We equip a city fire brigade's search team, which looks for people under collapsed buildings. It needs a tracked snake robot that crawls into voids and sends pictures out, using the radio and chargers already in the team's command van.

1. It passes a hole 210 mm wide and 160 mm high; aerials and cables may bend. Straight, it is at most 2.2 m long. It weighs at most 15 kg.
2. It drives at 0.1 m/s or more on level ground and climbs a 30 degree slope of broken concrete, even when only part of it finds a hold.
3. It follows uneven ground, and takes no damage when half of it slides over a ledge and hangs.
4. It gives pictures from both ends, with light at the front. Each view turns 80 degrees up and down and 50 degrees to each side. From a level floor, either camera can be raised to 220 mm above it with its view level.
5. It runs 0.6 hours on a charge.
6. It carries the van's radio modem: 66 x 30 x 16 mm, 70 mm whip, 9 to 15 V, RS-485. It charges from the van's balancing chargers for 11.1 V lithium packs, 1.8 A each, with keyed six-contact plugs for a 12 mm panel socket.
7. It works in dry rubble, full of concrete dust and grit. Rain and standing water are excluded.
8. A stop button on the body cuts the drive power. Without radio contact the robot halts within 1 s.
9. In the field, the tracks are tightened and cleared of grit from outside, with hand keys.
10. We need 3 robots a year, at a cost of at most EUR 20,000 each, bought parts included.
11. The maker is a small precision machine shop. It can pay for two simple shaping tools, and one fitter builds each robot.

**Design reasoning**

**What the rubble asks**

The hole sets the cross-section and the ledge sets the joints. A single rigid crawler filling the 210 x 160 mm hole would need a mast to see from 220 mm, and at 2.2 m long it couldn't turn in a void. So I build a chain of short units: six tracked ones, with a camera housing at each end.

At 12 kg the robot weighs 118 N, and a 30 degree slope takes 59 N of pull. I want one middle unit to give that alone, with its lugs hooked on an edge. The worst hanging case has the robot on its side, bent 45 degrees at the middle joint, with the rest hanging straight down. From estimated masses, taken a little high, that is (2.1 kg x 0.106 m + 4.3 kg x 0.198 m) x 9.81 = about 11 N m on one stop.

**Driven joints only at the ends**

Powering all five joints between the tracked units would make the chain stiff and able to rear up anywhere. But each powered joint takes two motors with screws and drivers, so the three middle joints would add six motors. The cost aim decides against that. The middle joints swing freely in pitch, yaw and roll (60, 45 and 45 degrees each way), so each unit settles on its own piece of rubble.

Each free joint is two forks on a cross, with a roll bearing behind. The forks are milled from 7075 and the cross from 6061. Pins of 6 mm run in flanged composite bushes. The stops stand 13 mm from the axes, so 11 N m puts 850 N on a 4 mm dog. It bears about 3 mm deep in the cross, at roughly 72 MPa, against a yield of about 275 MPa. The free joints are 280 mm apart. At 45 degrees of yaw alone, the lug corners of neighbouring units stay more than 20 mm apart.

**Tracks**

A 28 mm gear motor with encoder is 84 mm long. Laid across the unit it needs a bay of about 100 mm, which also takes a 92 mm battery. With 32 mm tracks on both sides, the unit is 187 mm wide over its screw heads. Each middle track has its own motor, so these units can steer.

The end units must be light, because they get lifted. Their bay is only 58 mm, so one stronger motor passes through the far plate and drives both tracks by a countershaft.

A middle track gets 1 N m at a 24-tooth T5 pulley of 19.1 mm pitch radius, which is 52 N. At 390 degrees/s and 120 mm per turn, it runs at 0.13 m/s.

Ball bearings in every roller and idler would mean 120 bearings per robot. I use acetal wheels on greased axles instead, again for cost, and keep ball bearings for the drive pulleys. I estimate 20 N of friction per track, still to be measured. A middle unit then has 2 x (52 - 20) = 64 N left, just above the 59 N.

Side plates are laser-cut 6061, 2 mm outside and 3 mm inside, joined by milled 6 mm walls. At three robots a year, pulleys are turned from toothed bar and gear guards are printed. The two permitted tools go to the rubber treads, one per track size, which are glued to bought belts.

For field work, two rollers of each track sit in slots. One screw from outside clamps each, and the belt is set to 150 N. Behind a three-screw hatch on each middle track is a 44 x 43 mm opening for clearing grit. Printed guards enclose the gears, and film covers the windows between track and battery.

**Raising an end without a brake**

The end unit with its camera weighs about 3.7 N m on the lifting joint when held straight out. A gear motor on each axis would have to carry that alone, and would need a brake. Instead, two push rods pull on a horn 25 mm above the joint. Moved together they lift, and moved against each other they swing, so both motors share either job.

Each rod is moved by a bronze slider on an 8 x 1.5 mm screw. The motor gives 0.2 N m. At 25% screw efficiency that makes 2 pi x 0.2 x 0.25 / 0.0015 = 209 N, and about a third is lost in the slider, leaving 137 N. Two rods at 25 mm give 6.8 N m. The horn pin stands 5 mm ahead of the axis, so a 15 mm lever remains with the end raised 60 degrees and 12 mm with it lowered 60. The thread's slope, about 0.066, is below even the freshly greased friction of 0.12, so the screw holds without power.

Pan and tilt use bought 40 x 20 mm servos, rated 1.1 N m. Even with the whole 0.42 kg of neck and camera placed at the tail housing's middle, 167 mm out, the tilt servo needs only 0.69 N m. The housings are folded 2 mm sheet between 1 mm cheeks.

**Power, wiring and assembly**

Four 11.1 V, 1.8 Ah packs hold 80 Wh, one per middle unit, each with its own charge socket. I estimate a mean draw of 90 W, so 0.6 h takes 54 Wh. One bus carries power and RS-485, which the van's modem speaks. Each harness leaving a middle unit's board has a 7 A fuse; one end of the robot draws at most 6.5 A. Harnesses arch over the joints with slack for the full swing, and are tied to the drive boards.

For a middle unit, the fitter builds each side plate with its axles, motor and wheels, and joins two by the walls. Then come the tracks, outer plates, battery, board and deck. The units are then pinned together and the harnesses plugged in. Set screws release the pins for service.

**Check against the brief**

The model that follows still lacks the pitch locks, end hatches, jack screws and deck guards asked for below; all hold up its release.

1. Hole, length, mass: met. Rigid parts measure 187 mm wide and 145 mm high, the latter over the radio's aerial base. Length is 1,976 mm, and mass is an estimated 12 kg.
2. Speed: met, 0.13 m/s. Slope: to be tested. One middle unit's continuous pull exceeds the need by only 5 N, and grip and roller friction are uncertain; for short times the drivers allow nearly three times the torque.
3. Uneven ground: met by the joints' ranges. Hanging: to be tested with a drop; the stops hold the calculated 11 N m.
4. Pictures: open. One end at a time is sent at 1.2 GHz, not by the modem, and the brigade has yet to say whether the van can take a receiver. Views: met upward and to the sides, with 90 and 60 degrees, and four lamps in front. Downward the joint allows 90 degrees too, but on a flat floor the housing touches after about 8, so looking further down needs a ledge, or an end raised with the locks below: lifted 40 degrees, it leaves 90 - 40 = 50 degrees down. So 80 degrees down is missed on a flat floor: with the end lifted 60, the tilt must reach 140. Whether the brigade needs that is still to be asked. Raised camera: missed on a flat floor. The geometry gives about 255 mm, but a raised end tips its middle unit forward, and the free joint behind would have to hold that unit down with about 25 N (4.3 N m over 171 mm) as the end leaves the floor. It passes on only part of the next unit's weight, at most 18.6 N x 130 / 280 = 9 N, and the rear end fares little better. The lift needs rubble that props the middle unit near the lifting joint. This is the price of leaving them unpowered. A lock worked by radio must hold the pitch of the first and last free joints, only while an end is raised, so that the next unit's whole weight counts: 18.6 N x 0.321 m = 6.0 N m, above the 4.3. Its strength and play have to be worked out, and it adds cost and weight.
5. Running time: to be tested; the estimate leaves a third of the charge.
6. Modem: met in size and RS-485, but the boards must cut off before the bus falls below its 9 V. Chargers: met at 1.8 A; the order of the six contacts must be asked.
7. Dust: to be tested. Bays and joints are open; only bearings, gears and motors are shielded.
8. Stop button: met, it cuts every board's motor supply. Radio loss: to be tested; the boards halt 0.5 s after the last command, so the controller must fall silent with the radio.
9. Field service: tightening is done from outside on all tracks, but missed with keys alone: the rollers are levered out along their slots by hand and no screw sets the force. Each needs a jack screw. Clearing is met on the middle tracks. Clearing is missed on the end units: they have no hatch, so the outer plate must come off, and its two tension nuts then come loose in the bay. The end units' outer plates need a hatch too, with its opening worked out round the motor's tail.
10. Cost: not costed. Free middle joints, plain rollers, hobby servos and pulley bar serve it. Quotes and shop hours must be summed against the EUR 20,000.
11. Tooling: met, two tread moulds.

Other weak spots remain:

- Only 3.7 belt teeth engage each drive pulley; jumping at the 152 N peak has to be tested.
- Roller friction could take 12 x 20 N x 0.13 m/s = 31 W.
- With the middle unit banked 20 degrees, I estimate that a rod needs 165 N. That is above its 137 N rating, but below the 190 N the driver allows briefly; the motor's heat over such a lift has to be worked out.
- The tracks have no brake, and a raised camera sinks when the stop is pressed, unless the brigade agrees to servos fed ahead of it. On a 30 degree slope 59 N then pulls the robot back, against an estimated 12 x 20 = 240 N of track friction, so it should not run down onto someone. A test with the power cut must show that before release; if the robot rolls, the track motors need contacts that short them.
- On their backs, the front three tracked units rest on what lies on their decks: the video plug, the radio and the controller. Guard bars must cover these; the hole leaves 160 - 145 = 15 mm.

design.py (build123d, millimetres) builds the pieces and their assembly, and ends with product, the parts list, where each made piece names the folder of its shop programs. Its other words: bodies: what moves as one, the first standing still; joins: how the copies of a body hold; joints: a tree, each at 0 in the pose drawn; stops: copies that meet at the end of a range; loops: pins that close a linkage; couples: gears, screws, belts and cables; cables: drawn only; order: each copy with the way it comes from, and how far; show: about six seconds of the product at work; yearly: how many are made in a year; spec: the ratings, loads, sizes and flows of such a product; drives: what moves each axis; tools: tool points with their payload. Part 1 of 4:

FILE: design.py
"""A tracked snake robot that searches rubble: two camera units, two small and four wide tracked units."""

import math
from collections import defaultdict
from functools import cache
from itertools import accumulate
from typing import NamedTuple

from build123d import *


class Unit(NamedTuple):
    """A tracked unit. x runs from its drive end to its tension end, y across, z up, from its middle."""

    name: str
    bay: float  # between the inner plates
    belt: float  # width of a track
    wheel_x: float  # drive pulley and idler
    fixed: tuple  # x, z of the rollers at the drive end
    slid: tuple  # x, z of the rollers in the tension slots
    slot: tuple  # how much further out a tension slot ends
    roller: float  # diameter, which brings the belt to a stock length
    lugs: int
    lug_h: float
    lug_phase: float  # from the drive pulley's crown to the first lug
    wall_x: float  # inner face of the end walls
    wall_z: tuple  # their lower and upper edge
    wall_screw_z: float
    post_y: float  # deck posts and belly screws
    post: float  # length of a deck post
    belly: float  # thickness; in a wide unit it shields the battery
    mesh_angle: float  # from the pulley to its pinion
    guard_screws: tuple  # x, z
    board: tuple  # length and width of the drive board
    tie_x: float  # where the harnesses are tied to it


class Housing(NamedTuple):
    """A camera housing. x runs from its rear face to its front face."""

    name: str
    length: float
    width: float
    height: float
    seam: float  # z of the face plate's lower edge
    chin: tuple  # length and height of the facet under the face
    lens_z: float
    floor_screws: tuple  # x
    rear_screws: tuple  # z
    top_screws: tuple  # x
    face_screws: tuple  # z


WIDE = Unit("Wide", 100, 32, 59, (43, 44), (41.2, 39.6), (2, 7), 22, 18, 9, 6, 52, (-44, 36), 28, 36, 12, 2, 33, ((-54, 19.5), (-40, -5.5)), (118, 82), 69)
SMALL = Unit("Small", 58, 25, 38, (28, 35), (27.2, 34.4), (2, 4), 20, 14, 10, 8, 29, (-29, 23), 14, 23, 20, 1, 26, ((-22.5, -14), (5.5, 7)), (71, 53), 40)
HEAD = Housing("Head", 84, 79, 68, -11.5, (19, 14), 0, (14, 32, 49), (-1, 20), (45,), (20, -5))
TAIL = Housing("Tail", 120, 54, 54, -9, (14, 9), 4, (14, 52, 90), (-10, 10), (30, 72), (15, -3))

# The chain
LINKS = [("J3", "U3", "U4"), ("J4", "U4", "U5"), ("J5", "U5", "U6")]  # each passive joint with the unit before and behind it
PASSIVE_FORE, PASSIVE_AFT = 130, 150  # from a passive joint's centre to the middle of the unit before and behind it
LIFT_IN, LIFT_OUT = 120, 170  # from a lifting joint's centre to the middle of its wide and its small unit
NECK = 78  # between the servos' axes
PASSIVE_RANGE = (60, 45, 45)  # pitch, yaw, roll, each way
LIFT_RANGE = (60, 45)  # pitch, yaw; together they stay within the sliders' travel, about the ellipse through these ends
NECK_RANGE = (90, 60)  # pitch, yaw

PASSIVE_POSE = {"J3": (51, -20, 24), "J4": (2, 16, -9), "J5": (-25, 3, 6)}
LIFT_POSE = {"front": (-12.5, 43.5), "rear": (-0.5, 29)}
NECK_POSE = {"front": (-9.5, -11), "rear": (-38.5, 13.5)}
U4_HEADING, U4_DIVE, U4_BANK, U4_HEIGHT = 19.5, 31, 5, 302.8

# Plates and fastenings
OUTER_T, INNER_T, WALL_T, SHEET_T, BOARD_T = 2, 3, 6, 1.5, 1.6
LEAD_IN, REAM_ROOM = 0.3, 0.6
PITCH = {2: 0.4, 2.5: 0.45, 3: 0.5, 4: 0.7, 5: 0.8, 6: 1}
CLEAR = {2: 2.4, 2.5: 2.9, 3: 3.4, 4: 4.5}
SINK_D = 6.72  # ISO 10642 M3
CLINCH = {3: (4.2, 6.3, 1.5), 4: (5.4, 7.9, 2)}  # clinch nuts: hole, body and its height
FLANGE, FLANGE_T, FLANGE_HOLES = 40, 6, 30  # every joint, except at the lift forks, meets a wall with four M4 on this square
SPIGOT_D, SPIGOT_H, SPIGOT_PLAY = 16, 3, 0.04
WALL_THREAD, POT_THREAD = 7.8, 4.8
WALL_SKIN = 1.5  # floor of the walls' pockets
WALL_POCKETS = {WIDE: [(-45, -20, -21.5, 23), (20, 45, -21.5, 23), (-31, 31, -42, -24), (-31, 31, 24, 33), (-10, 10, 11, 21), (-10, 10, -21, -11)],
                SMALL: [(-10, 10, 11, 20), (-18, 18, -27, -19.5), (-23, -11, -9, 9), (11, 23, -9, 9)]}  # y and z from and to
BOND, RUN = 0.04, 0.05  # play of hubs that are set with retaining compound, and of plain bearings

# Track
BELT_PITCH, BELT_LAND, BELT_TOOTH = 5, 0.42, (2.65, 1.78, 1.2)  # T5: from the cords to the land; a tooth's root, tip and height
BELT_BACK = 0.58  # from the cords to the back
TREAD_T, LUG_ROOT, LUG_TIP, LUG_CORNER = 1.2, 6.5, 4.5, 2
BELT_SIDE = 2  # between a track and each plate
PULLEY_TEETH, PULLEY_HUB, PULLEY_SHOULDER, PULLEY_PLAY = 24, 18, 25, 0.15
WHEEL_FLANGE, WHEEL_RIM_T, WHEEL_END = 44, 1.1, 0.5
DRIVE_PIN, DRIVE_PIN_R = (2, 10), 10.9  # keys the gear to its pulley
PULLEY_R = PULLEY_TEETH * BELT_PITCH / (2 * math.pi)
PULLEY_GROOVE = (3.32, 1.5, 1.95)  # T5 to DIN 7721-2, form N: mouth, floor and depth
PULLEY_HOLES, PULLEY_HOLE_D, PULLEY_HOLE_R, PULLEY_HOLE_FLOOR = 8, 7, 12.2, 12.5
IDLER_CORE, IDLER_RIM = 13, 8
ROLLER_RIM, ROLLER_CORE = 9, 11
ROLLER_HUB, ROLLER_HUB_L, ROLLER_RUN, ROLLER_PLAY = 11, 1.8, 0.1, 0.2
AXLE_D, AXLE_PLAY, AXLE_SEAT, AXLE_THREAD, AXLE_HOLE = 6, 0.02, 1.5, 8, 4.3
SLEEVE_D = 8  # a tension roller's axle: 13 mm2 of each end bear on the plates
GREASE_L, GREASE_DEPTH, GREASE_RAMP = 10, 0.3, 1  # a pocket round the middle of each axle and sleeve
TENSION_SCREW = {WIDE: 45, SMALL: 35}  # lengths
SQUARE_NUT, NUT_GROOVE = (7, 2.2), (7.2, 1.5)  # DIN 562 M4, and the groove that keeps it from turning
SHIM_T, SHIM_6, SHIM_10 = 0.5, (6, 8), (10, 13)  # they bear on a bearing's inner ring only
PLATE_END_R, PLATE_CORNER_R = 21, 13.5
MODULE, GEAR_TEETH, PINION_TEETH, MOTOR_GEAR_TEETH, BACKLASH = 1, 28, 26, 32, 0.08
GEAR_Z, GEAR_W, PINION_HUB, PINION_HUB_L, PINION_SCREW = 0.6, 6, 14, 7, 4  # from the inner plate
HUB_FILLET = 0.6
PINION_RECESS = (14, 0.8)  # clears the countershaft's bearing
GEAR_CENTRES, MOTOR_CENTRES = (MODULE * (teeth + PINION_TEETH) / 2 for teeth in (GEAR_TEETH, MOTOR_GEAR_TEETH))
GUARD_GAP, GUARD_WALL, GUARD_LID, GUARD_LUG, GUARD_LUG_T = 0.5, 1.3, 0.9, 3.2, 2.5
STAY_X, STAY_T, STAY_PITCH, STAY_BRIDGE, STAY_THREAD = -30, 6, 20, 12, 8.7
TOP_SHOE_SCREWS = [(-18.5, 34.5), (18.5, 34.5), (-15, 19.5), (15, 19.5)]
TOP_SHOE_HOLES = [(-10.5, 34.5), (10.5, 34.5)]
LOW_SHOE_SCREWS = [(-10, -47), (10, -47), (22, -35)]
HATCH, HATCH_AT, HATCH_T, HATCH_R = (54, 64), (2, -7), 1, 2  # on the outer plates of the wide units
HATCH_LAP = (5, 10.5)  # over the opening behind it, through which grit is cleared from the track
HATCH_SCREWS = TOP_SHOE_SCREWS[2:] + LOW_SHOE_SCREWS[2:]
SHOE_W, SHOE_EDGE, SHOE_GAP = 15, 4, 0.3
PLATE_WINDOWS = {WIDE: [(11, 0, 46, 80), (42.5, 0, 11, 50), (-24, 42, 20, 12), (-24, -42, 20, 12)], SMALL: [(6, 35, 22, 20), (20, 8, 13, 22)]}  # x, z, length, height
FILM_T, FILM_EDGE = 0.25, [(51, 28), (36, 28), (36, 43), (-11, 43), (-11, 51), (-37, 51), (-37, 33.5), (-15, 33.5)]  # closes a wide plate's windows; its upper half
COUNTERSHAFT_D, COUNTER_ANGLE = 8, -64  # from the countershaft to its motor


class Bearing(NamedTuple):
    bore: float
    outside: float
    width: float
    flange: float
    lip: float  # the flange's thickness
    split: float  # between the rings

    @property
    def seat(self):
        """The bore for the outer ring, N7."""
        return self.outside - 0.005


F686 = Bearing(6, 13, 5, 15, 1.1, 8.4)
F6800 = Bearing(10, 19, 5, 21, 1, 13.1)
FLANGE_PLAY = 0.4


class Motor(NamedTuple):
    d: float
    gearbox: float
    can: float
    encoder: float
    boss: float
    circle: float
    thread: float
    shaft: float


TRACK_MOTOR = Motor(28, 33, 42, 9, 16, 22, 3, 6)
LIFT_MOTOR = Motor(22, 22, 32, 9, 12, 17, 2.5, 4)
MOTOR_SHAFT_L, MOTOR_BOSS_H, MOTOR_THREAD_L, BOSS_PLAY = 16, 2, 5, 0.05
SHAFT_FLAT, FLAT_START = 0.5, 0.5  # depth of every flat, and its start above a shoulder

# Universal joints
EAR_R, EAR_T, EAR_IN = 10, 6, 18  # EAR_IN: from the centre to a fork's inner faces
PIN_D, PIN_L, SENSOR_D, PULLER_THREAD = 6, 16, 4, 5
PIN_GROOVE, PIN_GROOVE_W, PIN_LOCK = 5.2, 3.2, 11.5  # a set screw stands in a groove, or on a flat as deep, PIN_LOCK from the ear's outer face
EAR_BUSH_D, EAR_BUSH_FLANGE, EAR_BUSH_LIP, EAR_LEAD_IN = 8, 12, 1, 0.5  # flanged composite bush 6 x 8 x 7 in an H7 seat
SET_L = 4  # of the set screws in gears and crosses
PIN_PRESS = 0.02  # holes for pins and rods of stock size are reamed this much under
CROSS_PLAY = 0.05
CROSS_BORE, CROSS_CHAMFER = 18, 2.5
STOP_D, STOP_R, STOP_L, STOP_SLOT_W, STOP_SLOT_DEPTH = 4, 13, 10, 4.2, 3.5  # the stops bear 11 N m, half the robot hanging on them, and a bush 0.8 of its 5 kN
STOP_THREAD, STOP_DOG, STOP_SEAT = 6, 3, 5.5  # ISO 4028 M6; depth of the roll stop's seat
PITCH_THROAT, FORK_BRIDGE, THROAT_R = 37, 6, 5.5
ROLL_THROAT, ROLL_BASE_L, ROLL_BASE_W, ROLL_BASE_H = 50, 28, 26, 36
ROLL_WEB, ROLL_BOSS_D, ROLL_GAP = 34, 33, 2
ROLL_RECESS_D, ROLL_RECESS = 22, 4.5  # takes a bearing's flange and the circlip
CLIP_GROOVE, CLIP_T, CLIP_SLOT, CLIP_EDGE = 9.6, 1, 1.1, 1.5  # DIN 471 10 x 1
POT_D, POT_H, POT_TAB_R, POT_TAB_T, POT_ROTOR = 20, 9, 14, 2, 8

# Lifting joints; y and z are taken from the joint's axis
LIFT_EAR_IN, YAW_EAR_IN = 26, 12
HORN_X, HORN_Z, HORN_R, HORN_Y = 5, 25, 6, 10  # it stands ahead of the axis, so that the rods keep a lever of 15 mm with the end raised and 12 with it lowered
SWIVEL_W, SWIVEL_R, SWIVEL_ARM, SWIVEL_NOSE, SWIVEL_SLOT, SWIVEL_PIN = 9.9, 5, 11, 3.5, 3.1, 3
HORN_PIN_D, HORN_PIN_END, HORN_PIN_THREAD = 6, 10, 9  # one pin through the horn carries both swivels
WASHER = (4.3, 9, 0.8)  # ISO 7089 M4
ROD_Y = HORN_Y + HORN_PIN_END / 2
ROD_D, ROD_L, ROD_TONGUE, ROD_TONGUE_L, ROD_THREAD = 6, 78.5, 3, 8, 7  # ROD_L: from the ball to the pin
BALL_D, BALL_REACH, BALL_SOCKET_D, BALL_SOCKET_L, BALL_THREAD = 6.5, 10, 9, 14, 8
BALL_Z = 24
SCREW_Y, SCREW_Z, SCREW_D, SCREW_LEAD = 33.5, 19, 8, 1.5
GUIDE_Y, GUIDE_Z, GUIDE_D, GUIDE_SEAT, GUIDE_L = 25.5, 28.5, 6, 4, 75
SLIDER_L, NUT_L, SLIDER_R, NUT_R = 21, 12, 4.5, 6.5  # on its guide and on its screw; the long part is the lift's stop, on the bulkhead at 63 degrees up and on the wall at 67 down
LIFT_MODULE, LIFT_TEETH, LIFT_GEAR_W, LIFT_HUB, LIFT_HUB_L, LIFT_GEAR_GAP = 0.8, 24, 5, 11, 5, 0.4
LIFT_MOTOR_Z = SCREW_Z - LIFT_MODULE * LIFT_TEETH
BULKHEAD_X, BULKHEAD_Z, BULKHEAD_SCREW_Z = -21.5, (3, 33), (7, 28)  # its rear face
BEARING_SINK = 1.5  # the lead screws' bearings lie this deep
ROD_WINDOW = (41, 6)  # width and lower edge of the rods' way through wall and fork
LIFT_FORK_T, GEAR_ROOM_R, GEAR_ROOM, GEAR_CUP_R = 13, 11.3, 11, 13
LIFT_FORK_SCREWS, LIFT_SPIGOT_Z = [(y, z) for y in (-14, 14) for z in (1, -23)], -11
YAW_THROAT, BEAM_H, BEAM_RISE = 23, 20, 20  # behind its throat the yaw fork meets an ear of the lift fork at 48 degrees: the swing's stop
YAW_NOSE_R = 9  # the rods pass its corners
LIFT_CROSS_D, LIFT_CROSS_BARREL, LIFT_CROSS_BARREL_L = 13, 24, 11

# Necks: standard servos, 40 x 20, ear holes 49.5 x 10, with a round horn
SERVO_L, SERVO_W, SERVO_UP, SERVO_DOWN, SERVO_AXIS = 40.4, 20, 10, 26.7, 10.1
SERVO_EARS, SERVO_EAR_T, SERVO_HOLES = 54.5, 2.5, (49.5, 10)
SERVO_BOOT, SERVO_BOOT_Z, BOOT_WINDOW = (4, 7, 4), -22, (8.4, 7)  # the lead leaves by the end next to the output, and the cradle is open there
SERVO_MID = SERVO_AXIS - SERVO_L / 2
HORN_D, HORN_T, HORN_TOP, HORN_CIRCLE = 20, 3, 17, 14
BRACKET_T, BRACKET_IN, BRACKET_REACH, BRACKET_TIP_R = 2, 24, 29, 12
SERVO_SEAT = BRACKET_IN - HORN_TOP  # from the neck's axis to the underside of the ears
NECK_POST, NECK_PLAY, IDLER_GAP = 8.6, 0.3, 0.5
NECK_FILLET, NECK_THREAD = 4.5, 7
BUSH_D, BUSH_L, BUSH_BORE = 6, 2.8, 3.2
PILOT_SHANK, PILOT_PRESS, PILOT_PLAY, LEAD_HOLE = 6, 0.04, 0.2, 10  # a spigot centres each bracket; the tail's lead passes beside it

# Camera housings
SHELL_T, CHEEK_T = 2, 1  # the shell is tapped M2
TAB_DEPTH, TAB_HOLE, TAB_END, TAB_RELIEF = 9, 5.5, 4, 1
CAMERA, CAMERA_L, CAMERA_BACK, CAMERA_HOLES = 30, 20, 34.5, 22  # CAMERA_BACK: behind the face
LENS_D, LENS_PROUD = 16, 5  # on an M12 x 0.5 mount
MOUNT_H, MOUNT_LEG, MOUNT_SCREWS, TILT_SLOT = 32, 23, ((17, 2), (29, -10.5)), (31.5, 13, 6)  # behind the face, above the lens
LAMP_D, LAMP_Y, MIKE_D, MIKE_AT = 8, (-28.5, -18.5, 18.5, 28.5), 9.7, (13, 26)
FACE_SCREW_Y, FACE_SCREW_Z, PANEL_PLAY = 31, (28, 10), 0.3
GROMMET_LIP, GROMMET_L = 3, 8
GROMMETS = {HEAD: (28.3, -20, 12), TAIL: (-13, 0, 6)}  # y, z and hole in the rear wall
TAIL_HOLES, TAIL_HOLE_D = (82, 8), 3.4  # in the top, for a lamp or sensor
LAMP_BOARD, LAMP_BOARD_Z, LAMP_POST = (69, 39), 12, 6  # width and height, middle

# Decks and what lies on them
DECK_LIP, DECK_LIP_ANGLE, DECK_EDGE, DECK_NOTCH = 10, 40, 4, 32
BATTERY, BATTERY_PAD, BATTERY_X = (34, 92, 26), (32, 90, 1), 4
CLAMP_T, CLAMP_W, CLAMP_FOOT, CLAMP_SCREW = 1, 18, 13, 8  # foot and screw from the battery's side
LINER_T, LINER_W = 1, 22  # the clamp's foam lining, as squeezed
RADIO, RADIO_AT, RADIO_PAD, WHIP_L = (66, 30, 16), (0, -30), (62, 26, 6), 70
MASTER, MASTER_X, MASTER_PAD = (108, 60, 15), 10, (76, 52, 3)
SENDER, SENDER_X, SENDER_PAD = (30, 36, 8), 20, (26, 30, 1)
VIDEO_PLUG_AT, POWER_PLUG_Y, PLUG_NOSE = (16, -14), -14, (6, 10, 6)
AERIAL_AT, AERIAL_FOOT, AERIAL_D, AERIAL_WIRE = (-23, -21), (10, 10, 3), 1.6, [(0, 0, 0), (0, 0, 10.5), (-33, 0, 10.5), (-19, 18, 7)]  # on U2's deck: a quarter wave, bent over under the lugs' tips
WRAP_TIES = {"J3": (130, 175), "head": (129, 200)}  # from a harness's start
STOP_AT, MAIN_AT, SWITCH_HOLES, STOP_ROOM = (13, -7), (-32, -33), (12.2, 6.2), 12  # on U5's deck, just under the lugs' tips; the button's body passes through the board
STOP_BODY, MAIN_BODY = 22, (13, 8, 10)  # behind the deck
CHARGE_AT, CHARGE_HOLE, CHARGE_L = (18, -33), 12.2, 12  # y and z in an end wall

# Sockets on the boards: x and y of the mouth, and the way it faces
SOCKETS = {
    WIDE: {"bus in": (-59, 0, 180), "angles": (-59, 22.5, 180), "master": (-59, -22.5, 180), "bus out": (59, 0, 0), "pitch": (59, -22.5, 0), "radio": (59, 22.5, 0),
           "track A": (-35, 37, 90), "track B": (-12, -37, 270), "lift A": (10, -37, 270), "lift B": (10, 37, 90), "battery": (33, 29, 90), "switches": (33, -37, 270)},
    SMALL: {"bus in": (-35.5, 0, 180), "camera": (33.5, 0, 0), "tilt": (35.5, -13.5, 0), "pan": (35.5, 13.5, 0), "motor": (4, -26.5, 270),
            "yaw": (-22.5, 22.5), "video": (-22.5, -22.5), "sender": (-7, 22.5)},  # the last three are upright
    HEAD: {"harness": (21.5, 11.5), "camera": (-21.5, 11.5)},
}
SOCKET_Z, UPRIGHT_Z, HARNESS_D, TAIL_LEAD_D, TIE_PLAY = 3.5, 6, 7, 3.5, 0.2  # above the board
TONGUE_W, TONGUE_END, TONGUE_R, TIE_HOLE = 18, 4, 1.5, 3  # a tongue at each end of a drive board takes a harness's pull
TIE_W, TIE_T, TIE_HEAD = 2.5, 1, (4.7, 5, 3.6)
PASSIVE_HARNESS, LIFT_HARNESS, POT_LEAD, PAN_LEAD = 215, 240, 125, 210  # from plug to plug: enough for the joint's whole range
BOW_SHOULDER = 0.25  # a slack cable reaches its full bow after this share of the way
BEND = 6  # cables are bent to this many diameters where there is room

X, Y, Z = Vector(1, 0, 0), Vector(0, 1, 0), Vector(0, 0, 1)
UP, DOWN = (Align.CENTER, Align.CENTER, Align.MIN), (Align.CENTER, Align.CENTER, Align.MAX)
SIDES = (-1, 1)
FLANGE_SQUARE = [(a * FLANGE_HOLES / 2, b * FLANGE_HOLES / 2) for a in SIDES for b in SIDES]


# ---------------------------------------------------------------- features


def polar(r, degrees):
    return r * math.cos(math.radians(degrees)), r * math.sin(math.radians(degrees))


def pilot(d):
    """The drill before a reamer."""
    return round((d - (0.3 if d > 8 else 0.2)) * 20) / 20


def bore(mouths, way, d, depth, lead=0):
    """Holes that open toward way."""
    with Locations(*[Plane(p, z_dir=way) for p in mouths]):
        Cylinder(d / 2, depth, align=DOWN, mode=Mode.SUBTRACT)
        if lead:
            Cone(d / 2, d / 2 + lead, lead, align=DOWN, mode=Mode.SUBTRACT)


def tapped(mouths, way, d, depth):
    """Blind threads, drilled three pitches deeper."""
    bore(mouths, way, d, depth)
    bore(mouths, way, d - PITCH[d], depth + 3 * PITCH[d])


def reamed(mouths, way, d, depth):
    """Blind fits, drilled a little deeper."""
    bore(mouths, way, d, depth)
    bore(mouths, way, pilot(d), depth + REAM_ROOM)


def block(x, y, z, mode=Mode.ADD):
    """A box between two values of each coordinate."""
    with Locations((sum(x) / 2, sum(y) / 2, sum(z) / 2)):
        Box(abs(x[1] - x[0]), abs(y[1] - y[0]), abs(z[1] - z[0]), mode=mode)


def turned(profile, plane=Plane.XZ, mode=Mode.ADD):
    """Revolves (radius, height) points about the plane's upright axis."""
    with BuildSketch(plane) as section:
        with BuildLine():
            Polyline(*profile, close=True)
        make_face()
    revolve(section.sketch, Axis(plane.origin, plane.y_dir), mode=mode)


def rounded(corners, plane=Plane.XY):
    """A sketch through corners (u, v) or (u, v, radius)."""
    with BuildSketch(plane) as outline:
        with BuildLine():
            Polyline(*[c[:2] for c in corners], close=True)
        make_face()
        for c in corners:
            if len(c) > 2:
                fillet(outline.vertices().sort_by_distance((*c[:2], 0))[0], c[2])
    return outline.sketch


def normals(wheels):
    """For a band laid anticlockwise round wheels (x, y, r): which way each straight run faces."""
    return [math.degrees(math.atan2(b[1] - a[1], b[0] - a[0]) - math.acos((a[2] - b[2]) / math.dist(a[:2], b[:2]))) for a, b in zip(wheels, wheels[1:] + wheels[:1])]


def rim(wheel, degrees, out=0):
    return Vector(wheel[:2]) + Vector(polar(wheel[2] + out, degrees))


def band(wheels, out=0, plane=Plane.XY):
    """The sketch inside that band."""
    ways = normals(wheels)
    with BuildSketch(plane) as inside:
        with BuildLine():
            for k, wheel in enumerate(wheels):
                on, off = ways[k - 1], ways[k]
                ThreePointArc(rim(wheel, on, out), rim(wheel, on + (off - on) % 360 / 2, out), rim(wheel, off, out))
                Line(rim(wheel, off, out), rim(wheels[(k + 1) % len(wheels)], off, out))
        make_face()
    return inside.sketch


def band_runs(wheels):
    """Each wheel with the way the band meets it, the length wrapped on it and the straight run after it."""
    ways = normals(wheels)
    return [(w, ways[k - 1], math.radians((ways[k] - ways[k - 1]) % 360) * w[2], (rim(wheels[(k + 1) % len(wheels)], ways[k]) - rim(w, ways[k])).length) for k, w in enumerate(wheels)]


def band_length(wheels):
    return sum(wrap + run for _, _, wrap, run in band_runs(wheels))


def on_band(wheels, s, out=0):
    """The point s along the band from the first wheel's crown, and the way the band faces there."""
    runs = band_runs(wheels)
    s = (s + runs[0][2] / 2) % band_length(wheels)
    for wheel, on, wrap, run in runs:
        if s <= wrap + run:
            way = on + math.degrees(min(s, wrap) / wheel[2])
            return rim(wheel, way, out) + Vector(polar(max(s - wrap, 0), way + 90)), way
        s -= wrap + run


def tip_radius(teeth, module=MODULE):
    return module * (teeth / 2 + 1)


def gear_outline(module, teeth):
    """Involute teeth of 20 degrees, the first on +x."""
    pitch, pressure = module * teeth / 2, math.radians(20)
    base, tip, root = pitch * math.cos(pressure), tip_radius(teeth, module), pitch - 1.25 * module

    def half(r):
        lean = math.acos(min(base / r, 1))
        return math.degrees(module * (math.pi / 2 - BACKLASH) / (2 * pitch) + math.tan(pressure) - pressure - math.tan(lean) + lean)

    with BuildSketch() as outline:
        with BuildLine():
            for k in range(teeth):
                a, b = 360 * k / teeth, 360 * (k + 1) / teeth
                ThreePointArc(*[polar(r, a - half(r)) for r in (root, pitch, tip)])
                ThreePointArc(polar(tip, a - half(tip)), polar(tip, a), polar(tip, a + half(tip)))
                ThreePointArc(*[polar(r, a + half(r)) for r in (tip, pitch, root)])
                Line(polar(root, a + half(root)), polar(root, b - half(root)))
        make_face()
    return outline.sketch


def folded(corners, t, plane):
    """The section of a sheet bent with an inside radius of t, by its outer corners; the metal lies to their left."""
    points = [Vector(c) for c in corners]
    lefts = [Z.cross(b - a).normalized() for a, b in zip(points, points[1:])]
    inner = [p + (a + b) * (t / (1 + a.dot(b))) for p, a, b in zip(points, lefts[:1] + lefts, lefts + lefts[-1:])]

    def chain(line, r):
        return [(p.X, p.Y) if k in (0, len(line) - 1) else (p.X, p.Y, r) for k, p in enumerate(line)]

    return rounded(chain(points, 2 * t) + chain(inner, t)[::-1], plane)


# ---------------------------------------------------------------- tracked units
# Plates and wheels lie with x along the unit and z outward; wheels stand as on their inner plate at z = 0.


def gap(unit):
    """Between the inner and the outer plate."""
    return unit.belt + 2 * BELT_SIDE


def axles(unit):
    """Anticlockwise from the drive pulley: 0 pulley, 3 idler, 2 and 4 the tension rollers."""
    (fx, fz), (sx, sz) = unit.fixed, unit.slid
    return [(-unit.wheel_x, 0), (-fx, -fz), (sx, -sz), (unit.wheel_x, 0), (sx, sz), (-fx, fz)]


def fixed_axles(unit):
    return [axles(unit)[k] for k in (0, 1, 3, 5)]


def tension_axles(unit):
    return [axles(unit)[k] for k in (2, 4)]


def pitch_line(unit):
    on_roller = unit.roller / 2 + BELT_TOOTH[2] + BELT_LAND
    return [(x, z, on_roller if z else PULLEY_R) for x, z in axles(unit)]


def belt_teeth(unit):
    return round(band_length(pitch_line(unit)) / BELT_PITCH)


def plate_outline(unit):
    corners = [(x, z, PLATE_CORNER_R if z else PLATE_END_R) for x, z in axles(unit)]
    for k, up in ((2, -1), (4, 1)):
        corners[k] = (unit.slid[0] + unit.slot[0] / 4, up * (unit.slid[1] + unit.slot[1] / 4), PLATE_CORNER_R)
    return band(corners)


def tension_slots(unit, width, z=0):
    (x, y), (dx, dy) = unit.slid, unit.slot
    with BuildSketch(Plane.XY.offset(z)) as slots:
        for up in SIDES:
            SlotCenterPoint((x + dx * 0.4, up * (y + dy * 0.4)), (x + dx, up * (y + dy)), width)
    return slots.sketch


def nut_grooves(unit):
    (x, y), (dx, dy) = unit.slid, unit.slot
    with BuildSketch(Plane.XY.offset(-INNER_T)) as grooves:
        for up in SIDES:
            with Locations((x + dx * 0.4, up * (y + dy * 0.4))):
                RectangleRounded(1.2 * math.hypot(dx, dy) + SQUARE_NUT[0] + 3, NUT_GROOVE[0], 2, rotation=up * math.degrees(math.atan2(dy, dx)))
    return grooves.sketch


def wall_mid(unit):
    return unit.wall_x + WALL_T / 2


def wall_screws(unit):
    return [(a * wall_mid(unit), b * unit.wall_screw_z) for a in SIDES for b in SIDES]


def motor_at(unit, up):
    """The axis of the pinion: a wide unit's motor, a small unit's countershaft."""
    dx, dz = polar(GEAR_CENTRES, unit.mesh_angle)
    return dx - unit.wheel_x, up * dz


SMALL_MOTOR_AT = tuple(a + b for a, b in zip(motor_at(SMALL, 1), polar(MOTOR_CENTRES, COUNTER_ANGLE)))


def plate_up(unit, motor):
    """Which way the unit's z points on an inner plate."""
    return -1 if unit == SMALL and motor else 1


def guard_screws(unit, motor=True):
    return [(x, plate_up(unit, motor) * z) for x, z in unit.guard_screws]


def motor_screws(motor, x=0, y=0):
    return [(x + dx, y + dy) for dx, dy in (polar(motor.circle / 2, 45 + 90 * k) for k in range(4))]


STAY_SCREWS = [(STAY_X, k * STAY_PITCH) for k in (-1, 0, 1)]
STAY_FOOT_SCREWS = [(STAY_X, -STAY_PITCH), (STAY_X, -STAY_PITCH / 2 + 2)]
BULKHEAD_SCREWS = [(BULKHEAD_X + WALL_T / 2, up * z) for z in BULKHEAD_SCREW_Z for up in SIDES]


def sunk_screws(unit, motor):
    """The countersinks of an inner plate: for walls, bulkhead and motor."""
    if unit == WIDE:
        return wall_screws(unit) + BULKHEAD_SCREWS + motor_screws(TRACK_MOTOR, *motor_at(unit, 1))
    return wall_screws(unit) + (motor_screws(TRACK_MOTOR, SMALL_MOTOR_AT[0], -SMALL_MOTOR_AT[1]) if motor else [])


@cache
def make_outer_plate(unit):
    with BuildPart() as plate:
        extrude(plate_outline(unit), OUTER_T)
        bore([(*p, OUTER_T) for p in fixed_axles(unit)], Z, AXLE_HOLE, OUTER_T)
        extrude(tension_slots(unit, AXLE_HOLE), OUTER_T, mode=Mode.SUBTRACT)
        if unit == WIDE:
            bore([(*p, OUTER_T) for p in STAY_SCREWS + TOP_SHOE_SCREWS + LOW_SHOE_SCREWS], Z, CLEAR[2.5], OUTER_T)
            bore([(*p, OUTER_T) for p in TOP_SHOE_HOLES], Z, CLEAR[4], OUTER_T)
            with BuildSketch():
                with Locations(HATCH_AT):
                    RectangleRounded(HATCH[0] - 2 * HATCH_LAP[0], HATCH[1] - 2 * HATCH_LAP[1], 2 * HATCH_R)
            extrude(amount=OUTER_T, mode=Mode.SUBTRACT)
    return plate.part


@cache
def make_hatch():
    with BuildPart() as hatch:
        with BuildSketch():
            with Locations(HATCH_AT):
                RectangleRounded(*HATCH, HATCH_R)
            with Locations(*HATCH_SCREWS):
                Circle(CLEAR[2.5] / 2, mode=Mode.SUBTRACT)
        extrude(amount=HATCH_T)
    return hatch.part


@cache
def make_inner_plate(unit, motor=True):
    """Carries the axles and, with motor, the gear motor's face; without, the motor's tail passes through it"""
    with BuildPart() as plate:
        extrude(plate_outline(unit), INNER_T, dir=-Z)
        seats = [(*p, 0) for p in fixed_axles(unit)]
        bore(seats, Z, AXLE_HOLE, INNER_T)
        bore(seats, Z, AXLE_D, AXLE_SEAT)
        extrude(tension_slots(unit, AXLE_HOLE), INNER_T, dir=-Z, mode=Mode.SUBTRACT)
        extrude(nut_grooves(unit), NUT_GROOVE[1], dir=Z, mode=Mode.SUBTRACT)
        up = plate_up(unit, motor)
        x, y = motor_at(unit, 1) if unit == WIDE else (SMALL_MOTOR_AT[0], up * SMALL_MOTOR_AT[1])
        with Locations(*sunk_screws(unit, motor)):
            CounterSinkHole(CLEAR[3] / 2, SINK_D / 2, INNER_T, 90)
        bore([(*p, 0) for p in guard_screws(unit, motor)], Z, 2.5, INNER_T)
        if motor:
            bore([(x, y, 0)], Z, TRACK_MOTOR.boss + BOSS_PLAY, INNER_T)
        if unit == WIDE:
            bore([(*p, 0) for p in STAY_FOOT_SCREWS], Z, CLEAR[2.5], INNER_T)
        else:
            bore([(*motor_at(unit, up), 0)], Z, F686.seat, INNER_T)
            if not motor:
                bore([(x, y, 0)], Z, TRACK_MOTOR.d + 0.6, INNER_T)
        with BuildSketch():
            for wx, wy, length, height in PLATE_WINDOWS[unit]:
                with Locations((wx, up * wy)):
                    RectangleRounded(length, height, 4.5)
        extrude(amount=-INNER_T, mode=Mode.SUBTRACT)
    return plate.part


@cache
def make_film():
    """Stuck on the bay's side of a wide inner plate, it keeps the track's grit from battery and lead screws"""
    with BuildPart() as film:
        extrude(rounded([(x, y, 2) for x, y in FILM_EDGE] + [(x, -y, 2) for x, y in FILM_EDGE[::-1]]), FILM_T, dir=Z)
    return film.part


@cache
def make_guard(unit, motor=True):
    """Shuts the greased gears in, under the belt. The pulley's neck, the gears' hubs and a small unit's motor fill its openings"""
    up, under = plate_up(unit, motor), GEAR_Z + GEAR_W + GUARD_GAP
    rooms = [(axles(unit)[0], tip_radius(GEAR_TEETH), tip_radius(GEAR_TEETH)), (motor_at(unit, up), tip_radius(PINION_TEETH), PINION_HUB / 2)]  # centre, what turns in it, what passes the lid
    if unit == SMALL:
        rooms.append(((SMALL_MOTOR_AT[0], up * SMALL_MOTOR_AT[1]), *((tip_radius(MOTOR_GEAR_TEETH), PINION_HUB / 2) if motor else (TRACK_MOTOR.d / 2,) * 2)))
    with BuildPart() as guard:
        for centre, r, _ in rooms:
            with Locations(centre):
                Cylinder(r + GUARD_GAP + GUARD_WALL, under + GUARD_LID, align=UP)
        for spot in guard_screws(unit, motor):
            root = min((centre for centre, _, _ in rooms), key=lambda centre: math.dist(centre, spot))
            extrude(band([(*spot, GUARD_LUG), (*root, 2 * GUARD_LUG)]), GUARD_LUG_T, dir=Z)
        for centre, r, opening in rooms:
            bore([(*centre, 0)], -Z, 2 * (r + GUARD_GAP), under)
            bore([(*centre, 0)], -Z, 2 * (opening + GUARD_GAP), under + GUARD_LID)
        bore([(*p, 0) for p in guard_screws(unit, motor)], -Z, CLEAR[2.5], GUARD_LUG_T)
    return guard.part


@cache
def make_belt(unit):
    wheels, (root, tip, height) = pitch_line(unit), BELT_TOOTH
    step = band_length(wheels) / belt_teeth(unit)
    tooth = [(-root / 2, 0), (-tip / 2, height), (tip / 2, height), (root / 2, 0)]
    with BuildPart() as belt:
        extrude(band(wheels, BELT_BACK), unit.belt / 2, both=True)
        inside = [on_band(wheels, k * step + s, -BELT_LAND - h)[0] for k in range(belt_teeth(unit)) for s, h in tooth]
        extrude(rounded([(p.X, p.Y) for p in inside]), unit.belt / 2, both=True, mode=Mode.SUBTRACT)
    return belt.part


@cache
def make_tread(unit):
    wheels, back = pitch_line(unit), BELT_BACK + TREAD_T
    with BuildPart() as lug:
        extrude(rounded([(-TREAD_T, -LUG_ROOT / 2), (0, -LUG_ROOT / 2), (unit.lug_h, -LUG_TIP / 2), (unit.lug_h, LUG_TIP / 2), (0, LUG_ROOT / 2), (-TREAD_T, LUG_ROOT / 2)]), unit.belt / 2, both=True)
        chamfer(lug.edges().filter_by(Axis.Y).group_by(Axis.X)[-1], LUG_CORNER)
    with BuildPart() as tread:
        extrude(band(wheels, back), unit.belt / 2, both=True)
        spots = [on_band(wheels, unit.lug_phase + k * band_length(wheels) / unit.lugs, back) for k in range(unit.lugs)]
        with Locations(*[Location(p, (0, 0, way)) for p, way in spots]):
            add(lug.part)
        extrude(band(wheels, BELT_BACK), unit.belt / 2, both=True, mode=Mode.SUBTRACT)
    return tread.part


PULLEY_RECESS = F686.lip + SHIM_T + PULLEY_PLAY  # from a plate to the face that a bearing's flange lies on
PULLEY_LAND, PULLEY_LOW = round(PULLEY_R - BELT_LAND, 2), GEAR_Z + GEAR_W + 2 * GUARD_GAP + GUARD_LID
PULLEY_HOLE_SPOTS = [polar(PULLEY_HOLE_R, 360 * k / PULLEY_HOLES) for k in range(PULLEY_HOLES)]
DRIVE_PIN_AT = polar(DRIVE_PIN_R, 180 / PULLEY_HOLES)  # under the web between two holes


def pulley_groove():
    """Corners of the groove on +x, anticlockwise about the pulley."""
    mouth, floor, depth = PULLEY_GROOVE
    edge = math.sqrt(PULLEY_LAND**2 - mouth**2 / 4)
    return [(edge, -mouth / 2), (PULLEY_LAND - depth, -floor / 2), (PULLEY_LAND - depth, floor / 2), (edge, mouth / 2)]


def pulley_bore(unit):
    """From the outer end down: a seat and a room for the flange at each end."""
    seat, room, low, high, deep = F686.seat / 2, F686.flange / 2 + 0.5, WHEEL_END, gap(unit) - WHEEL_END, PULLEY_RECESS
    return [(room, high), (room, gap(unit) - deep), (seat + LEAD_IN, gap(unit) - deep), (seat, gap(unit) - deep - LEAD_IN), (seat, deep + LEAD_IN), (seat + LEAD_IN, deep), (room, deep), (room, low)]


def pulley_outline():
    """Hub, shoulder and the neck that runs in the guard."""
    hub, shoulder, neck, seat = (PULLEY_HUB - BOND) / 2, PULLEY_SHOULDER / 2, tip_radius(GEAR_TEETH), GEAR_Z + GEAR_W
    return [(hub - LEAD_IN, WHEEL_END), (hub, WHEEL_END + LEAD_IN), (hub, seat), (shoulder, seat), (shoulder, seat + GUARD_GAP), (neck, seat + GUARD_GAP), (neck, PULLEY_LOW)]


@cache
def make_pulley(unit):
    """From T5 pulley bar, with a hub for its gear and two bearing seats. A groove lies on +x"""
    high, groove = gap(unit) - WHEEL_END, pulley_groove()
    with BuildPart() as pulley:
        with BuildSketch(Plane.XY.offset(PULLEY_LOW)):
            Circle(PULLEY_LAND)
            with PolarLocations(0, PULLEY_TEETH):
                Polygon(*groove[::-1], (PULLEY_R, groove[0][1]), (PULLEY_R, groove[-1][1]), align=None, mode=Mode.SUBTRACT)
        extrude(amount=high - PULLEY_LOW)
        turned([(0, WHEEL_END), *pulley_outline(), (0, PULLEY_LOW)])
        turned([(0, high), *pulley_bore(unit), (0, WHEEL_END)], mode=Mode.SUBTRACT)
        bore([(*p, high) for p in PULLEY_HOLE_SPOTS], Z, PULLEY_HOLE_D, high - PULLEY_HOLE_FLOOR)
        reamed([(*DRIVE_PIN_AT, GEAR_Z + GEAR_W)], -Z, DRIVE_PIN[0], DRIVE_PIN[1] - GEAR_W)
    return pulley.part


def both_ends(unit, half):
    """The outline of a wheel that runs on its axle, from its lower half."""
    return half + [(r, gap(unit) - z) for r, z in half[::-1]]


def idler_outline(unit):
    flange, tread, inner = WHEEL_FLANGE / 2, round(PULLEY_R - BELT_LAND - BELT_TOOTH[2], 1), WHEEL_END + WHEEL_RIM_T
    return both_ends(unit, [(IDLER_CORE / 2, ROLLER_PLAY), (IDLER_CORE / 2, WHEEL_END), (flange, WHEEL_END), (flange, inner), (tread, inner), (tread, IDLER_RIM), (IDLER_CORE / 2, IDLER_RIM)])


def roller_outline(unit):
    r, side, waist = unit.roller / 2, ROLLER_PLAY + ROLLER_HUB_L, ROLLER_PLAY + ROLLER_RIM
    return both_ends(unit, [(ROLLER_HUB / 2, ROLLER_PLAY), (ROLLER_HUB / 2, side), (r - 0.5, side), (r, side + 0.5), (r, waist), (ROLLER_CORE / 2, waist)])


@cache
def make_idler(unit):
    """Its flanges keep the belt in line."""
    with BuildPart() as idler:
        turned(idler_outline(unit) + both_ends(unit, [((AXLE_D + ROLLER_RUN) / 2, ROLLER_PLAY)])[::-1])
    return idler.part


@cache
def make_roller(unit, axle=AXLE_D):
    with BuildPart() as roller:
        turned(roller_outline(unit) + both_ends(unit, [((axle + ROLLER_RUN) / 2, ROLLER_PLAY)])[::-1])
    return roller.part


def pin_outline(d, low, high, pocket=()):
    return [(d / 2 - LEAD_IN, low), (d / 2, low + LEAD_IN), *pocket, (d / 2, high - LEAD_IN), (d / 2 - LEAD_IN, high)]


def grease_pocket(unit, d):
    """Holds the PTFE grease that a roller or idler runs in. The wheel covers it and bears on the lands, under its rims"""
    r, low = (d - AXLE_PLAY) / 2, (gap(unit) - GREASE_L) / 2
    return both_ends(unit, [(r, low), (r - GREASE_DEPTH, low + GREASE_RAMP)])


@cache
def make_axle(unit):
    with BuildPart() as axle:
        turned([(0, -AXLE_SEAT), *pin_outline(AXLE_D - AXLE_PLAY, -AXLE_SEAT, gap(unit), grease_pocket(unit, AXLE_D)), (0, gap(unit))])
        bore([(0, 0, gap(unit))], Z, 4 - PITCH[4], gap(unit) + AXLE_SEAT)
        bore([(0, 0, gap(unit))], Z, 4, AXLE_THREAD)
        bore([(0, 0, -AXLE_SEAT)], -Z, 4, AXLE_THREAD)
    return axle.part


@cache
def make_sleeve(unit):
    """A tension roller's axle. One screw from outside clamps it between both plates"""
    with BuildPart() as sleeve:
        turned([(AXLE_HOLE / 2, 0), *pin_outline(SLEEVE_D - AXLE_PLAY, 0, gap(unit), grease_pocket(unit, SLEEVE_D)), (AXLE_HOLE / 2, gap(unit))])
    return sleeve.part


@cache
def make_track_gear():
    with BuildPart() as gear:
        extrude(gear_outline(MODULE, GEAR_TEETH), GEAR_W)
        bore([(0, 0, GEAR_W)], Z, PULLEY_HUB, GEAR_W, LEAD_IN)
        bore([(*DRIVE_PIN_AT, GEAR_W)], Z, DRIVE_PIN[0], GEAR_W)
    return gear.part


@cache
def make_pinion(module=MODULE, teeth=PINION_TEETH, width=GEAR_W, hub=PINION_HUB, hub_l=PINION_HUB_L, shaft=TRACK_MOTOR.shaft, screw=PINION_SCREW, recess=PINION_RECESS):
    """Teeth below, hub above, the set screw on +x"""
    with BuildPart() as pinion:
        extrude(gear_outline(module, teeth), width)
        Cylinder(hub / 2, width + hub_l, align=UP)
        fillet(pinion.edges(Select.NEW).filter_by_position(Axis.Z, width - 0.1, width + 0.1), HUB_FILLET)
        bore([(0, 0, width + hub_l)], Z, shaft, width + hub_l, LEAD_IN)
        bore([(hub / 2, 0, width + hub_l / 2)], X, screw, hub / 2)
        if recess:
            bore([(0, 0, 0)], -Z, *recess)
    return pinion.part


def make_motor_gear():
    return make_pinion(teeth=MOTOR_GEAR_TEETH, recess=None)


def make_lift_gear():
    return make_pinion(LIFT_MODULE, LIFT_TEETH, LIFT_GEAR_W, LIFT_HUB, LIFT_HUB_L, LIFT_MOTOR.shaft, 3, None)


COUNTERSHAFT_SHOULDER = SMALL.bay / 2 - F686.lip - PULLEY_PLAY
COUNTERSHAFT_END = SMALL.bay / 2 + INNER_T + GEAR_Z + GEAR_W + PINION_HUB_L
COUNTERSHAFT_FLAT = PINION_HUB_L + 1


def countershaft_outline():
    r = (AXLE_D - AXLE_PLAY) / 2
    half = [(COUNTERSHAFT_D / 2, COUNTERSHAFT_SHOULDER), (r, COUNTERSHAFT_SHOULDER), (r, COUNTERSHAFT_END - LEAD_IN), (r - LEAD_IN, COUNTERSHAFT_END)]
    return [(a, -z) for a, z in half[::-1]] + half


@cache
def make_countershaft():
    """Joins the two tracks of a small unit"""
    with BuildPart() as shaft:
        turned([(0, -COUNTERSHAFT_END), *countershaft_outline(), (0, COUNTERSHAFT_END)])
        for end in SIDES:
            block((AXLE_D / 2 - SHAFT_FLAT, AXLE_D), (-AXLE_D, AXLE_D), (end * (COUNTERSHAFT_END - COUNTERSHAFT_FLAT), end * COUNTERSHAFT_END), Mode.SUBTRACT)
    return shaft.part


@cache
def make_stay():
    """Ties the outer plate to the inner one, and bridges the pinion"""
    end, top, foot = STAY_PITCH + SHOE_EDGE, gap(WIDE), STAY_FOOT_SCREWS[1][1] + SHOE_EDGE
    with BuildPart() as stay:
        extrude(rounded([(-end, 0), (foot, 0), (foot, top - STAY_BRIDGE, 4), (end, top - STAY_BRIDGE), (end, top), (-end, top)], Plane.YZ), STAY_T / 2, both=True)
        tapped([(0, y, top) for _, y in STAY_SCREWS], Z, 2.5, STAY_THREAD)
        tapped([(0, y, 0) for _, y in STAY_FOOT_SCREWS], -Z, 2.5, STAY_THREAD)
    return stay.part


def shoe_face(x):
    """Height of a shoe's face at x: just inside the teeth of the belt's long run."""
    wheels = [(wx, wz, WIDE.roller / 2 - SHOE_GAP) for wx, wz in axles(WIDE)[4:]]
    a, b = (rim(w, normals(wheels)[0]) for w in wheels)
    return a.Y + (b.Y - a.Y) * (x - a.X) / (b.X - a.X)


@cache
def make_top_shoe():
    """Carries the track between the upper rollers when the unit lies on its back"""
    (x, _), (lx, ly), end = TOP_SHOE_SCREWS[1], TOP_SHOE_SCREWS[3], TOP_SHOE_SCREWS[1][0] + SHOE_EDGE + 1
    with BuildPart() as shoe:
        extrude(rounded([(-lx - SHOE_EDGE, ly - SHOE_EDGE, 3), (-lx + SHOE_EDGE, ly - SHOE_EDGE, 3), (-lx + SHOE_EDGE, shoe_face(0) - 11, 4), (lx - SHOE_EDGE, shoe_face(0) - 11, 4),
                         (lx - SHOE_EDGE, ly - SHOE_EDGE, 3), (lx + SHOE_EDGE, ly - SHOE_EDGE, 3), (end, TOP_SHOE_SCREWS[1][1]), (end, shoe_face(end), 3), (-end, shoe_face(-end), 3), (-end, TOP_SHOE_SCREWS[1][1])]), SHOE_W)
        bore([(*p, SHOE_W) for p in TOP_SHOE_SCREWS], Z, 2.5, SHOE_W)
    return shoe.part


@cache
def make_low_shoe():
    """Carries the unit's weight between the lower rollers"""
    (x0, y0), _, (x1, y1) = LOW_SHOE_SCREWS
    start, end = x0 - 3 * SHOE_EDGE, x1 + SHOE_EDGE + 1
    with BuildPart() as shoe:
        extrude(rounded([(start, -shoe_face(start), 3), (end, -shoe_face(end), 3), (end, y1 + SHOE_EDGE, 3), (x1 - SHOE_EDGE, y1 + SHOE_EDGE, 3), (x1 - 2 * SHOE_EDGE, y0 + SHOE_EDGE + 1, 5), (start, y0 + SHOE_EDGE + 1, 3)]), SHOE_W)
        bore([(*p, SHOE_W) for p in LOW_SHOE_SCREWS], Z, 2.5, SHOE_W)
    return shoe.part


# Walls stand as in their unit, with the outer face at x = 0 and +x outward.


def wall_blank(unit, z, screw_z):
    block((-WALL_T, 0), (-unit.bay / 2, unit.bay / 2), z)
    for side in SIDES:
        tapped([(-WALL_T / 2, side * unit.bay / 2, h) for h in screw_z], Y * side, 3, WALL_THREAD)


def post_thread(unit, up):
    return 5.2 if unit == SMALL and up > 0 else 7.2


def wall_frame(unit):
    """The blank of an end wall, with its threads for plates, posts and belly, and notches for the axles' screws."""
    wall_blank(unit, unit.wall_z, (-unit.wall_screw_z, unit.wall_screw_z))
    for way, z in zip((-Z, Z), unit.wall_z):
        tapped([(-WALL_T / 2, side * unit.post_y, z) for side in SIDES], way, 3, post_thread(unit, way.Z))
    with BuildSketch(Plane.YZ) as notches:
        with Locations(*[(side * unit.bay / 2, 0) for side in SIDES]):
            RectangleRounded(6, 10, 2.5)
    extrude(notches.sketch, -WALL_T, mode=Mode.SUBTRACT)


def wall_pockets(pockets):
    with BuildSketch(Plane.YZ.offset(-WALL_T)) as outline:
        for y0, y1, z0, z1 in pockets:
            with Locations(((y0 + y1) / 2, (z0 + z1) / 2)):
                RectangleRounded(y1 - y0, z1 - z0, 3.5)
    extrude(outline.sketch, WALL_T - WALL_SKIN, mode=Mode.SUBTRACT)


@cache
def make_wall(unit, socket=False):
    with BuildPart() as wall:
        wall_frame(unit)
        bore([(0, 0, 0)], X, SPIGOT_D, WALL_T, LEAD_IN)
        bore([(0, *p) for p in FLANGE_SQUARE], X, 4, WALL_T)
        wall_pockets(WALL_POCKETS[unit])
        if socket:
            bore([(0, *CHARGE_AT)], X, CHARGE_HOLE, WALL_T)
    return wall.part


def deck_z(unit):
    return unit.wall_z[1] + BOARD_T + unit.post


def posts(unit):
    return [(a * wall_mid(unit), b * unit.post_y) for a in SIDES for b in SIDES]

@cache
def make_deck(unit, switches=False):
    """Its underside lies on z = 0; a lip slopes down over the drive end."""
    end, half = wall_mid(unit) + DECK_EDGE, unit.bay / 2 - 0.5
    lip = polar(DECK_LIP, DECK_LIP_ANGLE)
    with BuildPart() as deck:
        extrude(folded([(end, SHEET_T), (-end - 2, SHEET_T), (-end - 2 - lip[0], SHEET_T - lip[1])], SHEET_T, Plane.XZ), half, both=True)
        bore([(*p, SHEET_T) for p in posts(unit)], Z, CLEAR[3], SHEET_T)
        if unit == WIDE:
            with BuildSketch():
                with Locations((end, 0)):
                    RectangleRounded(2 * (end - unit.slid[0]), 2 * (unit.post_y - DECK_EDGE - 1), 4)
            extrude(amount=SHEET_T, mode=Mode.SUBTRACT)
        with BuildSketch(Plane.XY.offset(SHEET_T)):  # the harness's way out
            with Locations((-end - DECK_LIP, 0)):
                RectangleRounded(2 * DECK_LIP + 2 * DECK_EDGE, DECK_NOTCH, 2)
        extrude(amount=-DECK_LIP, mode=Mode.SUBTRACT)
        if switches:
            for spot, d in zip((STOP_AT, MAIN_AT), SWITCH_HOLES):
                bore([(*spot, SHEET_T)], Z, d, SHEET_T)
    return deck.part


CLAMP_SCREWS = [(BATTERY_X + end * (BATTERY[0] / 2 + CLAMP_SCREW), 0) for end in SIDES]
CLAMP_HEIGHT = BATTERY_PAD[2] + BATTERY[2] + LINER_T


@cache
def make_belly(unit):
    """Its upper face lies on z = 0"""
    with BuildPart() as belly:
        with BuildSketch():
            RectangleRounded(2 * (unit.wall_x + WALL_T + 1), unit.bay - 5, 2)
            with Locations(*posts(unit)):
                Circle(CLEAR[3] / 2, mode=Mode.SUBTRACT)
            if unit == WIDE:
                with Locations(*CLAMP_SCREWS):
                    Circle(CLEAR[3] / 2, mode=Mode.SUBTRACT)
        extrude(amount=-unit.belly)
    return belly.part


@cache
def make_battery_clamp():
    """Holds the battery down on its pad, inside the belly plate"""
    side, top, end = BATTERY[0] / 2 + LINER_T, CLAMP_HEIGHT, BATTERY[0] / 2 + CLAMP_FOOT
    with BuildPart() as clamp:
        for way in SIDES:
            top_half = folded([(0, top + CLAMP_T), (-side - CLAMP_T, top + CLAMP_T), (-side - CLAMP_T, top / 2)], CLAMP_T, Plane(origin=(0, 0, 0), x_dir=X * way, z_dir=Y * -way))
            foot = folded([(-end, 0), (-side, 0), (-side, top / 2)], CLAMP_T, Plane(origin=(0, 0, 0), x_dir=X * way, z_dir=Y * -way))
            for section in (top_half, foot):
                extrude(section, CLAMP_W / 2, both=True)
        bore([(x - BATTERY_X, y, CLAMP_T) for x, y in CLAMP_SCREWS], Z, CLINCH[3][0], CLAMP_T)
    return clamp.part


@cache
def make_liner():
    """Stuck inside the clamp, it keeps the metal off the pack"""
    side, foot = BATTERY[0] / 2 + LINER_T, BATTERY_PAD[2]
    with BuildPart() as liner:
        extrude(rounded([(-side, foot), (side, foot), (side, CLAMP_HEIGHT, CLAMP_T), (-side, CLAMP_HEIGHT, CLAMP_T)], Plane.XZ), LINER_W / 2, both=True)
        Box(BATTERY[0], LINER_W, foot + BATTERY[2], align=UP, mode=Mode.SUBTRACT)
    return liner.part


@cache
def make_drive_board(unit):
    with BuildPart() as board:
        with BuildSketch() as outline:
            Rectangle(*unit.board)
            Rectangle(2 * (unit.tie_x + TONGUE_END), TONGUE_W)
            fillet(outline.vertices().filter_by_position(Axis.Y, -TONGUE_W, TONGUE_W), TONGUE_R)
            with Locations(*posts(unit)):
                Circle(1.6, mode=Mode.SUBTRACT)
            with GridLocations(2 * unit.tie_x, HARNESS_D + TIE_T, 2, 2):
                Circle(TIE_HOLE / 2, mode=Mode.SUBTRACT)
            if unit == WIDE:
                with Locations(STOP_AT):
                    Circle(STOP_ROOM / 2, mode=Mode.SUBTRACT)
        extrude(amount=BOARD_T)
    return board.part


@cache
def make_pad(length, width, thickness):
    with BuildPart() as pad:
        with BuildSketch():
            RectangleRounded(length, width, 3)
        extrude(amount=thickness)
    return pad.part


# ---------------------------------------------------------------- universal joints
# Forks and crosses have the joint's centre as their origin: y is the pitch axis, z the yaw axis.

WIDE_END, SMALL_END = WIDE.wall_x + WALL_T, SMALL.wall_x + WALL_T
BUSH_ROOM, FLANGE_ROOM, ROLL_ROOM = (lip + CROSS_PLAY for lip in (EAR_BUSH_LIP, F686.lip, F6800.lip))  # from a seat's face to the cross, a lead screw's shoulder and the stub's
CROSS_HALF = EAR_IN - BUSH_ROOM
ROLL_END = ROLL_THROAT + ROLL_BASE_L
ROLL_CLIP = ROLL_THROAT + ROLL_RECESS - ROLL_ROOM - SHIM_T  # where the circlip meets the shim on the front bearing


def spigot(x, way, z=0):
    r = (SPIGOT_D - SPIGOT_PLAY) / 2
    turned([(0, 0), (r, 0), (r, SPIGOT_H - LEAD_IN), (r - LEAD_IN, SPIGOT_H), (0, SPIGOT_H)], Plane((x, 0, z), x_dir=Y, z_dir=Y.cross(way)))


def ear_outline(root, plane):
    """An arm from x = root, with a round end about the origin."""
    with BuildSketch(plane) as arm:
        Circle(EAR_R)
        with Locations((root / 2, 0)):
            Rectangle(abs(root), 2 * EAR_R)
    return arm.sketch


def throat(depth, half):
    return rounded([(-2 * EAR_R, -half), (depth, -half, THROAT_R), (depth, half, THROAT_R), (-2 * EAR_R, half)], Plane.XZ)


def ear_lead_ins(axis, inner):
    """The bushes go in from between the ears."""
    for side in SIDES:
        bore([axis * side * inner], axis * -side, EAR_BUSH_D, EAR_T, EAR_LEAD_IN)


def ear_holes(axis, out, back, stop=True):
    """Bush seats in line, the sensor's thread in the ear that axis points to, the stop screw's in the other."""
    ear_lead_ins(axis, out - EAR_T)
    bore([axis * out + back * POT_TAB_R], axis, 2.5, EAR_T)
    if stop:
        bore([axis * -out + back * STOP_R], -axis, STOP_THREAD, EAR_T)


def stop_slot(plane, toward, swing):
    """The arc in which a stop swings."""
    ends = swing - math.degrees((STOP_SLOT_W - STOP_D) / 2 / STOP_R)
    with BuildSketch(plane) as slot:
        SlotArc(Edge.make_three_point_arc(*[polar(STOP_R, toward + k * ends) for k in (-1, 0, 1)]), STOP_SLOT_W)
    extrude(slot.sketch, STOP_SLOT_DEPTH, dir=-plane.z_dir, mode=Mode.SUBTRACT)


@cache
def make_pitch_fork():
    wall, out = WIDE_END - PASSIVE_FORE, EAR_IN + EAR_T
    with BuildPart() as fork:
        block((wall, wall + FLANGE_T), (-out, out), (-FLANGE / 2, FLANGE / 2))
        extrude(ear_outline(wall, Plane.XZ), out, both=True)
        with BuildSketch():
            with Locations((0, 0)):
                RectangleRounded(2 * PITCH_THROAT, 2 * EAR_IN, THROAT_R)
            with Locations(((wall + FLANGE_T + 3 - PITCH_THROAT - FORK_BRIDGE) / 2, 0)):
                RectangleRounded(-wall - FLANGE_T - 3 - PITCH_THROAT - FORK_BRIDGE, 2 * EAR_IN, THROAT_R)
        extrude(amount=EAR_R, both=True, mode=Mode.SUBTRACT)
        spigot(wall, -X)
        bore([(wall + FLANGE_T, *p) for p in FLANGE_SQUARE], X, CLEAR[4], FLANGE_T)
        ear_holes(-Y, out, -X)
    return fork.part


@cache
def make_roll_fork():
    out = EAR_IN + EAR_T
    with BuildPart() as fork:
        web, side, step = ROLL_THROAT + EAR_T, ROLL_BASE_W / 2, (ROLL_WEB - ROLL_BASE_W) / 2
        half = [(ROLL_THROAT - 24, EAR_R), (ROLL_THROAT - 2, side + step), (web + 2, side + step), (web + 2 + 2 * step, side, 7), (ROLL_END, side)]
        extrude(ear_outline(ROLL_THROAT, Plane.XY), out, both=True)
        extrude(rounded(half + [(x, -y, *r) for x, y, *r in half[::-1]]), out, both=True)
        for up in SIDES:
            block((web, ROLL_END), (-ROLL_WEB, ROLL_WEB), (up * ROLL_BASE_H / 2, up * out), Mode.SUBTRACT)
        extrude(throat(ROLL_THROAT, EAR_IN), ROLL_WEB, both=True, mode=Mode.SUBTRACT)
        bore([(ROLL_END, 0, 0)], X, F6800.seat, ROLL_BASE_L, LEAD_IN)
        bore([(ROLL_THROAT, 0, 0)], -X, ROLL_RECESS_D, ROLL_RECESS)
        tapped([(ROLL_THROAT, -POT_TAB_R, 0)], -X, 2.5, POT_THREAD)
        stop_slot(Plane.YZ.offset(ROLL_END), 270, PASSIVE_RANGE[2])
        ear_holes(Z, out, X)
    return fork.part


def stub_outline():
    """Radius and x of the roll stub, from the sensor's tip to the flange."""
    r, tip, boss = (F6800.bore - AXLE_PLAY) / 2, ROLL_THROAT - POT_H + 1, ROLL_END + ROLL_GAP
    nose, shoulder = ROLL_CLIP - CLIP_SLOT - CLIP_EDGE, ROLL_END + ROLL_ROOM
    return [(SENSOR_D / 2 - LEAD_IN, tip), (SENSOR_D / 2, tip + LEAD_IN), (SENSOR_D / 2, nose), (r - LEAD_IN, nose), (r, nose + LEAD_IN), (r, ROLL_CLIP - CLIP_SLOT), (CLIP_GROOVE / 2, ROLL_CLIP - CLIP_SLOT),
            (CLIP_GROOVE / 2, ROLL_CLIP), (r, ROLL_CLIP), (r, shoulder), (F6800.split / 2 - 0.3, shoulder), (F6800.split / 2 - 0.3, boss), (ROLL_BOSS_D / 2, boss), (ROLL_BOSS_D / 2, PASSIVE_AFT - WIDE_END - FLANGE_T)]
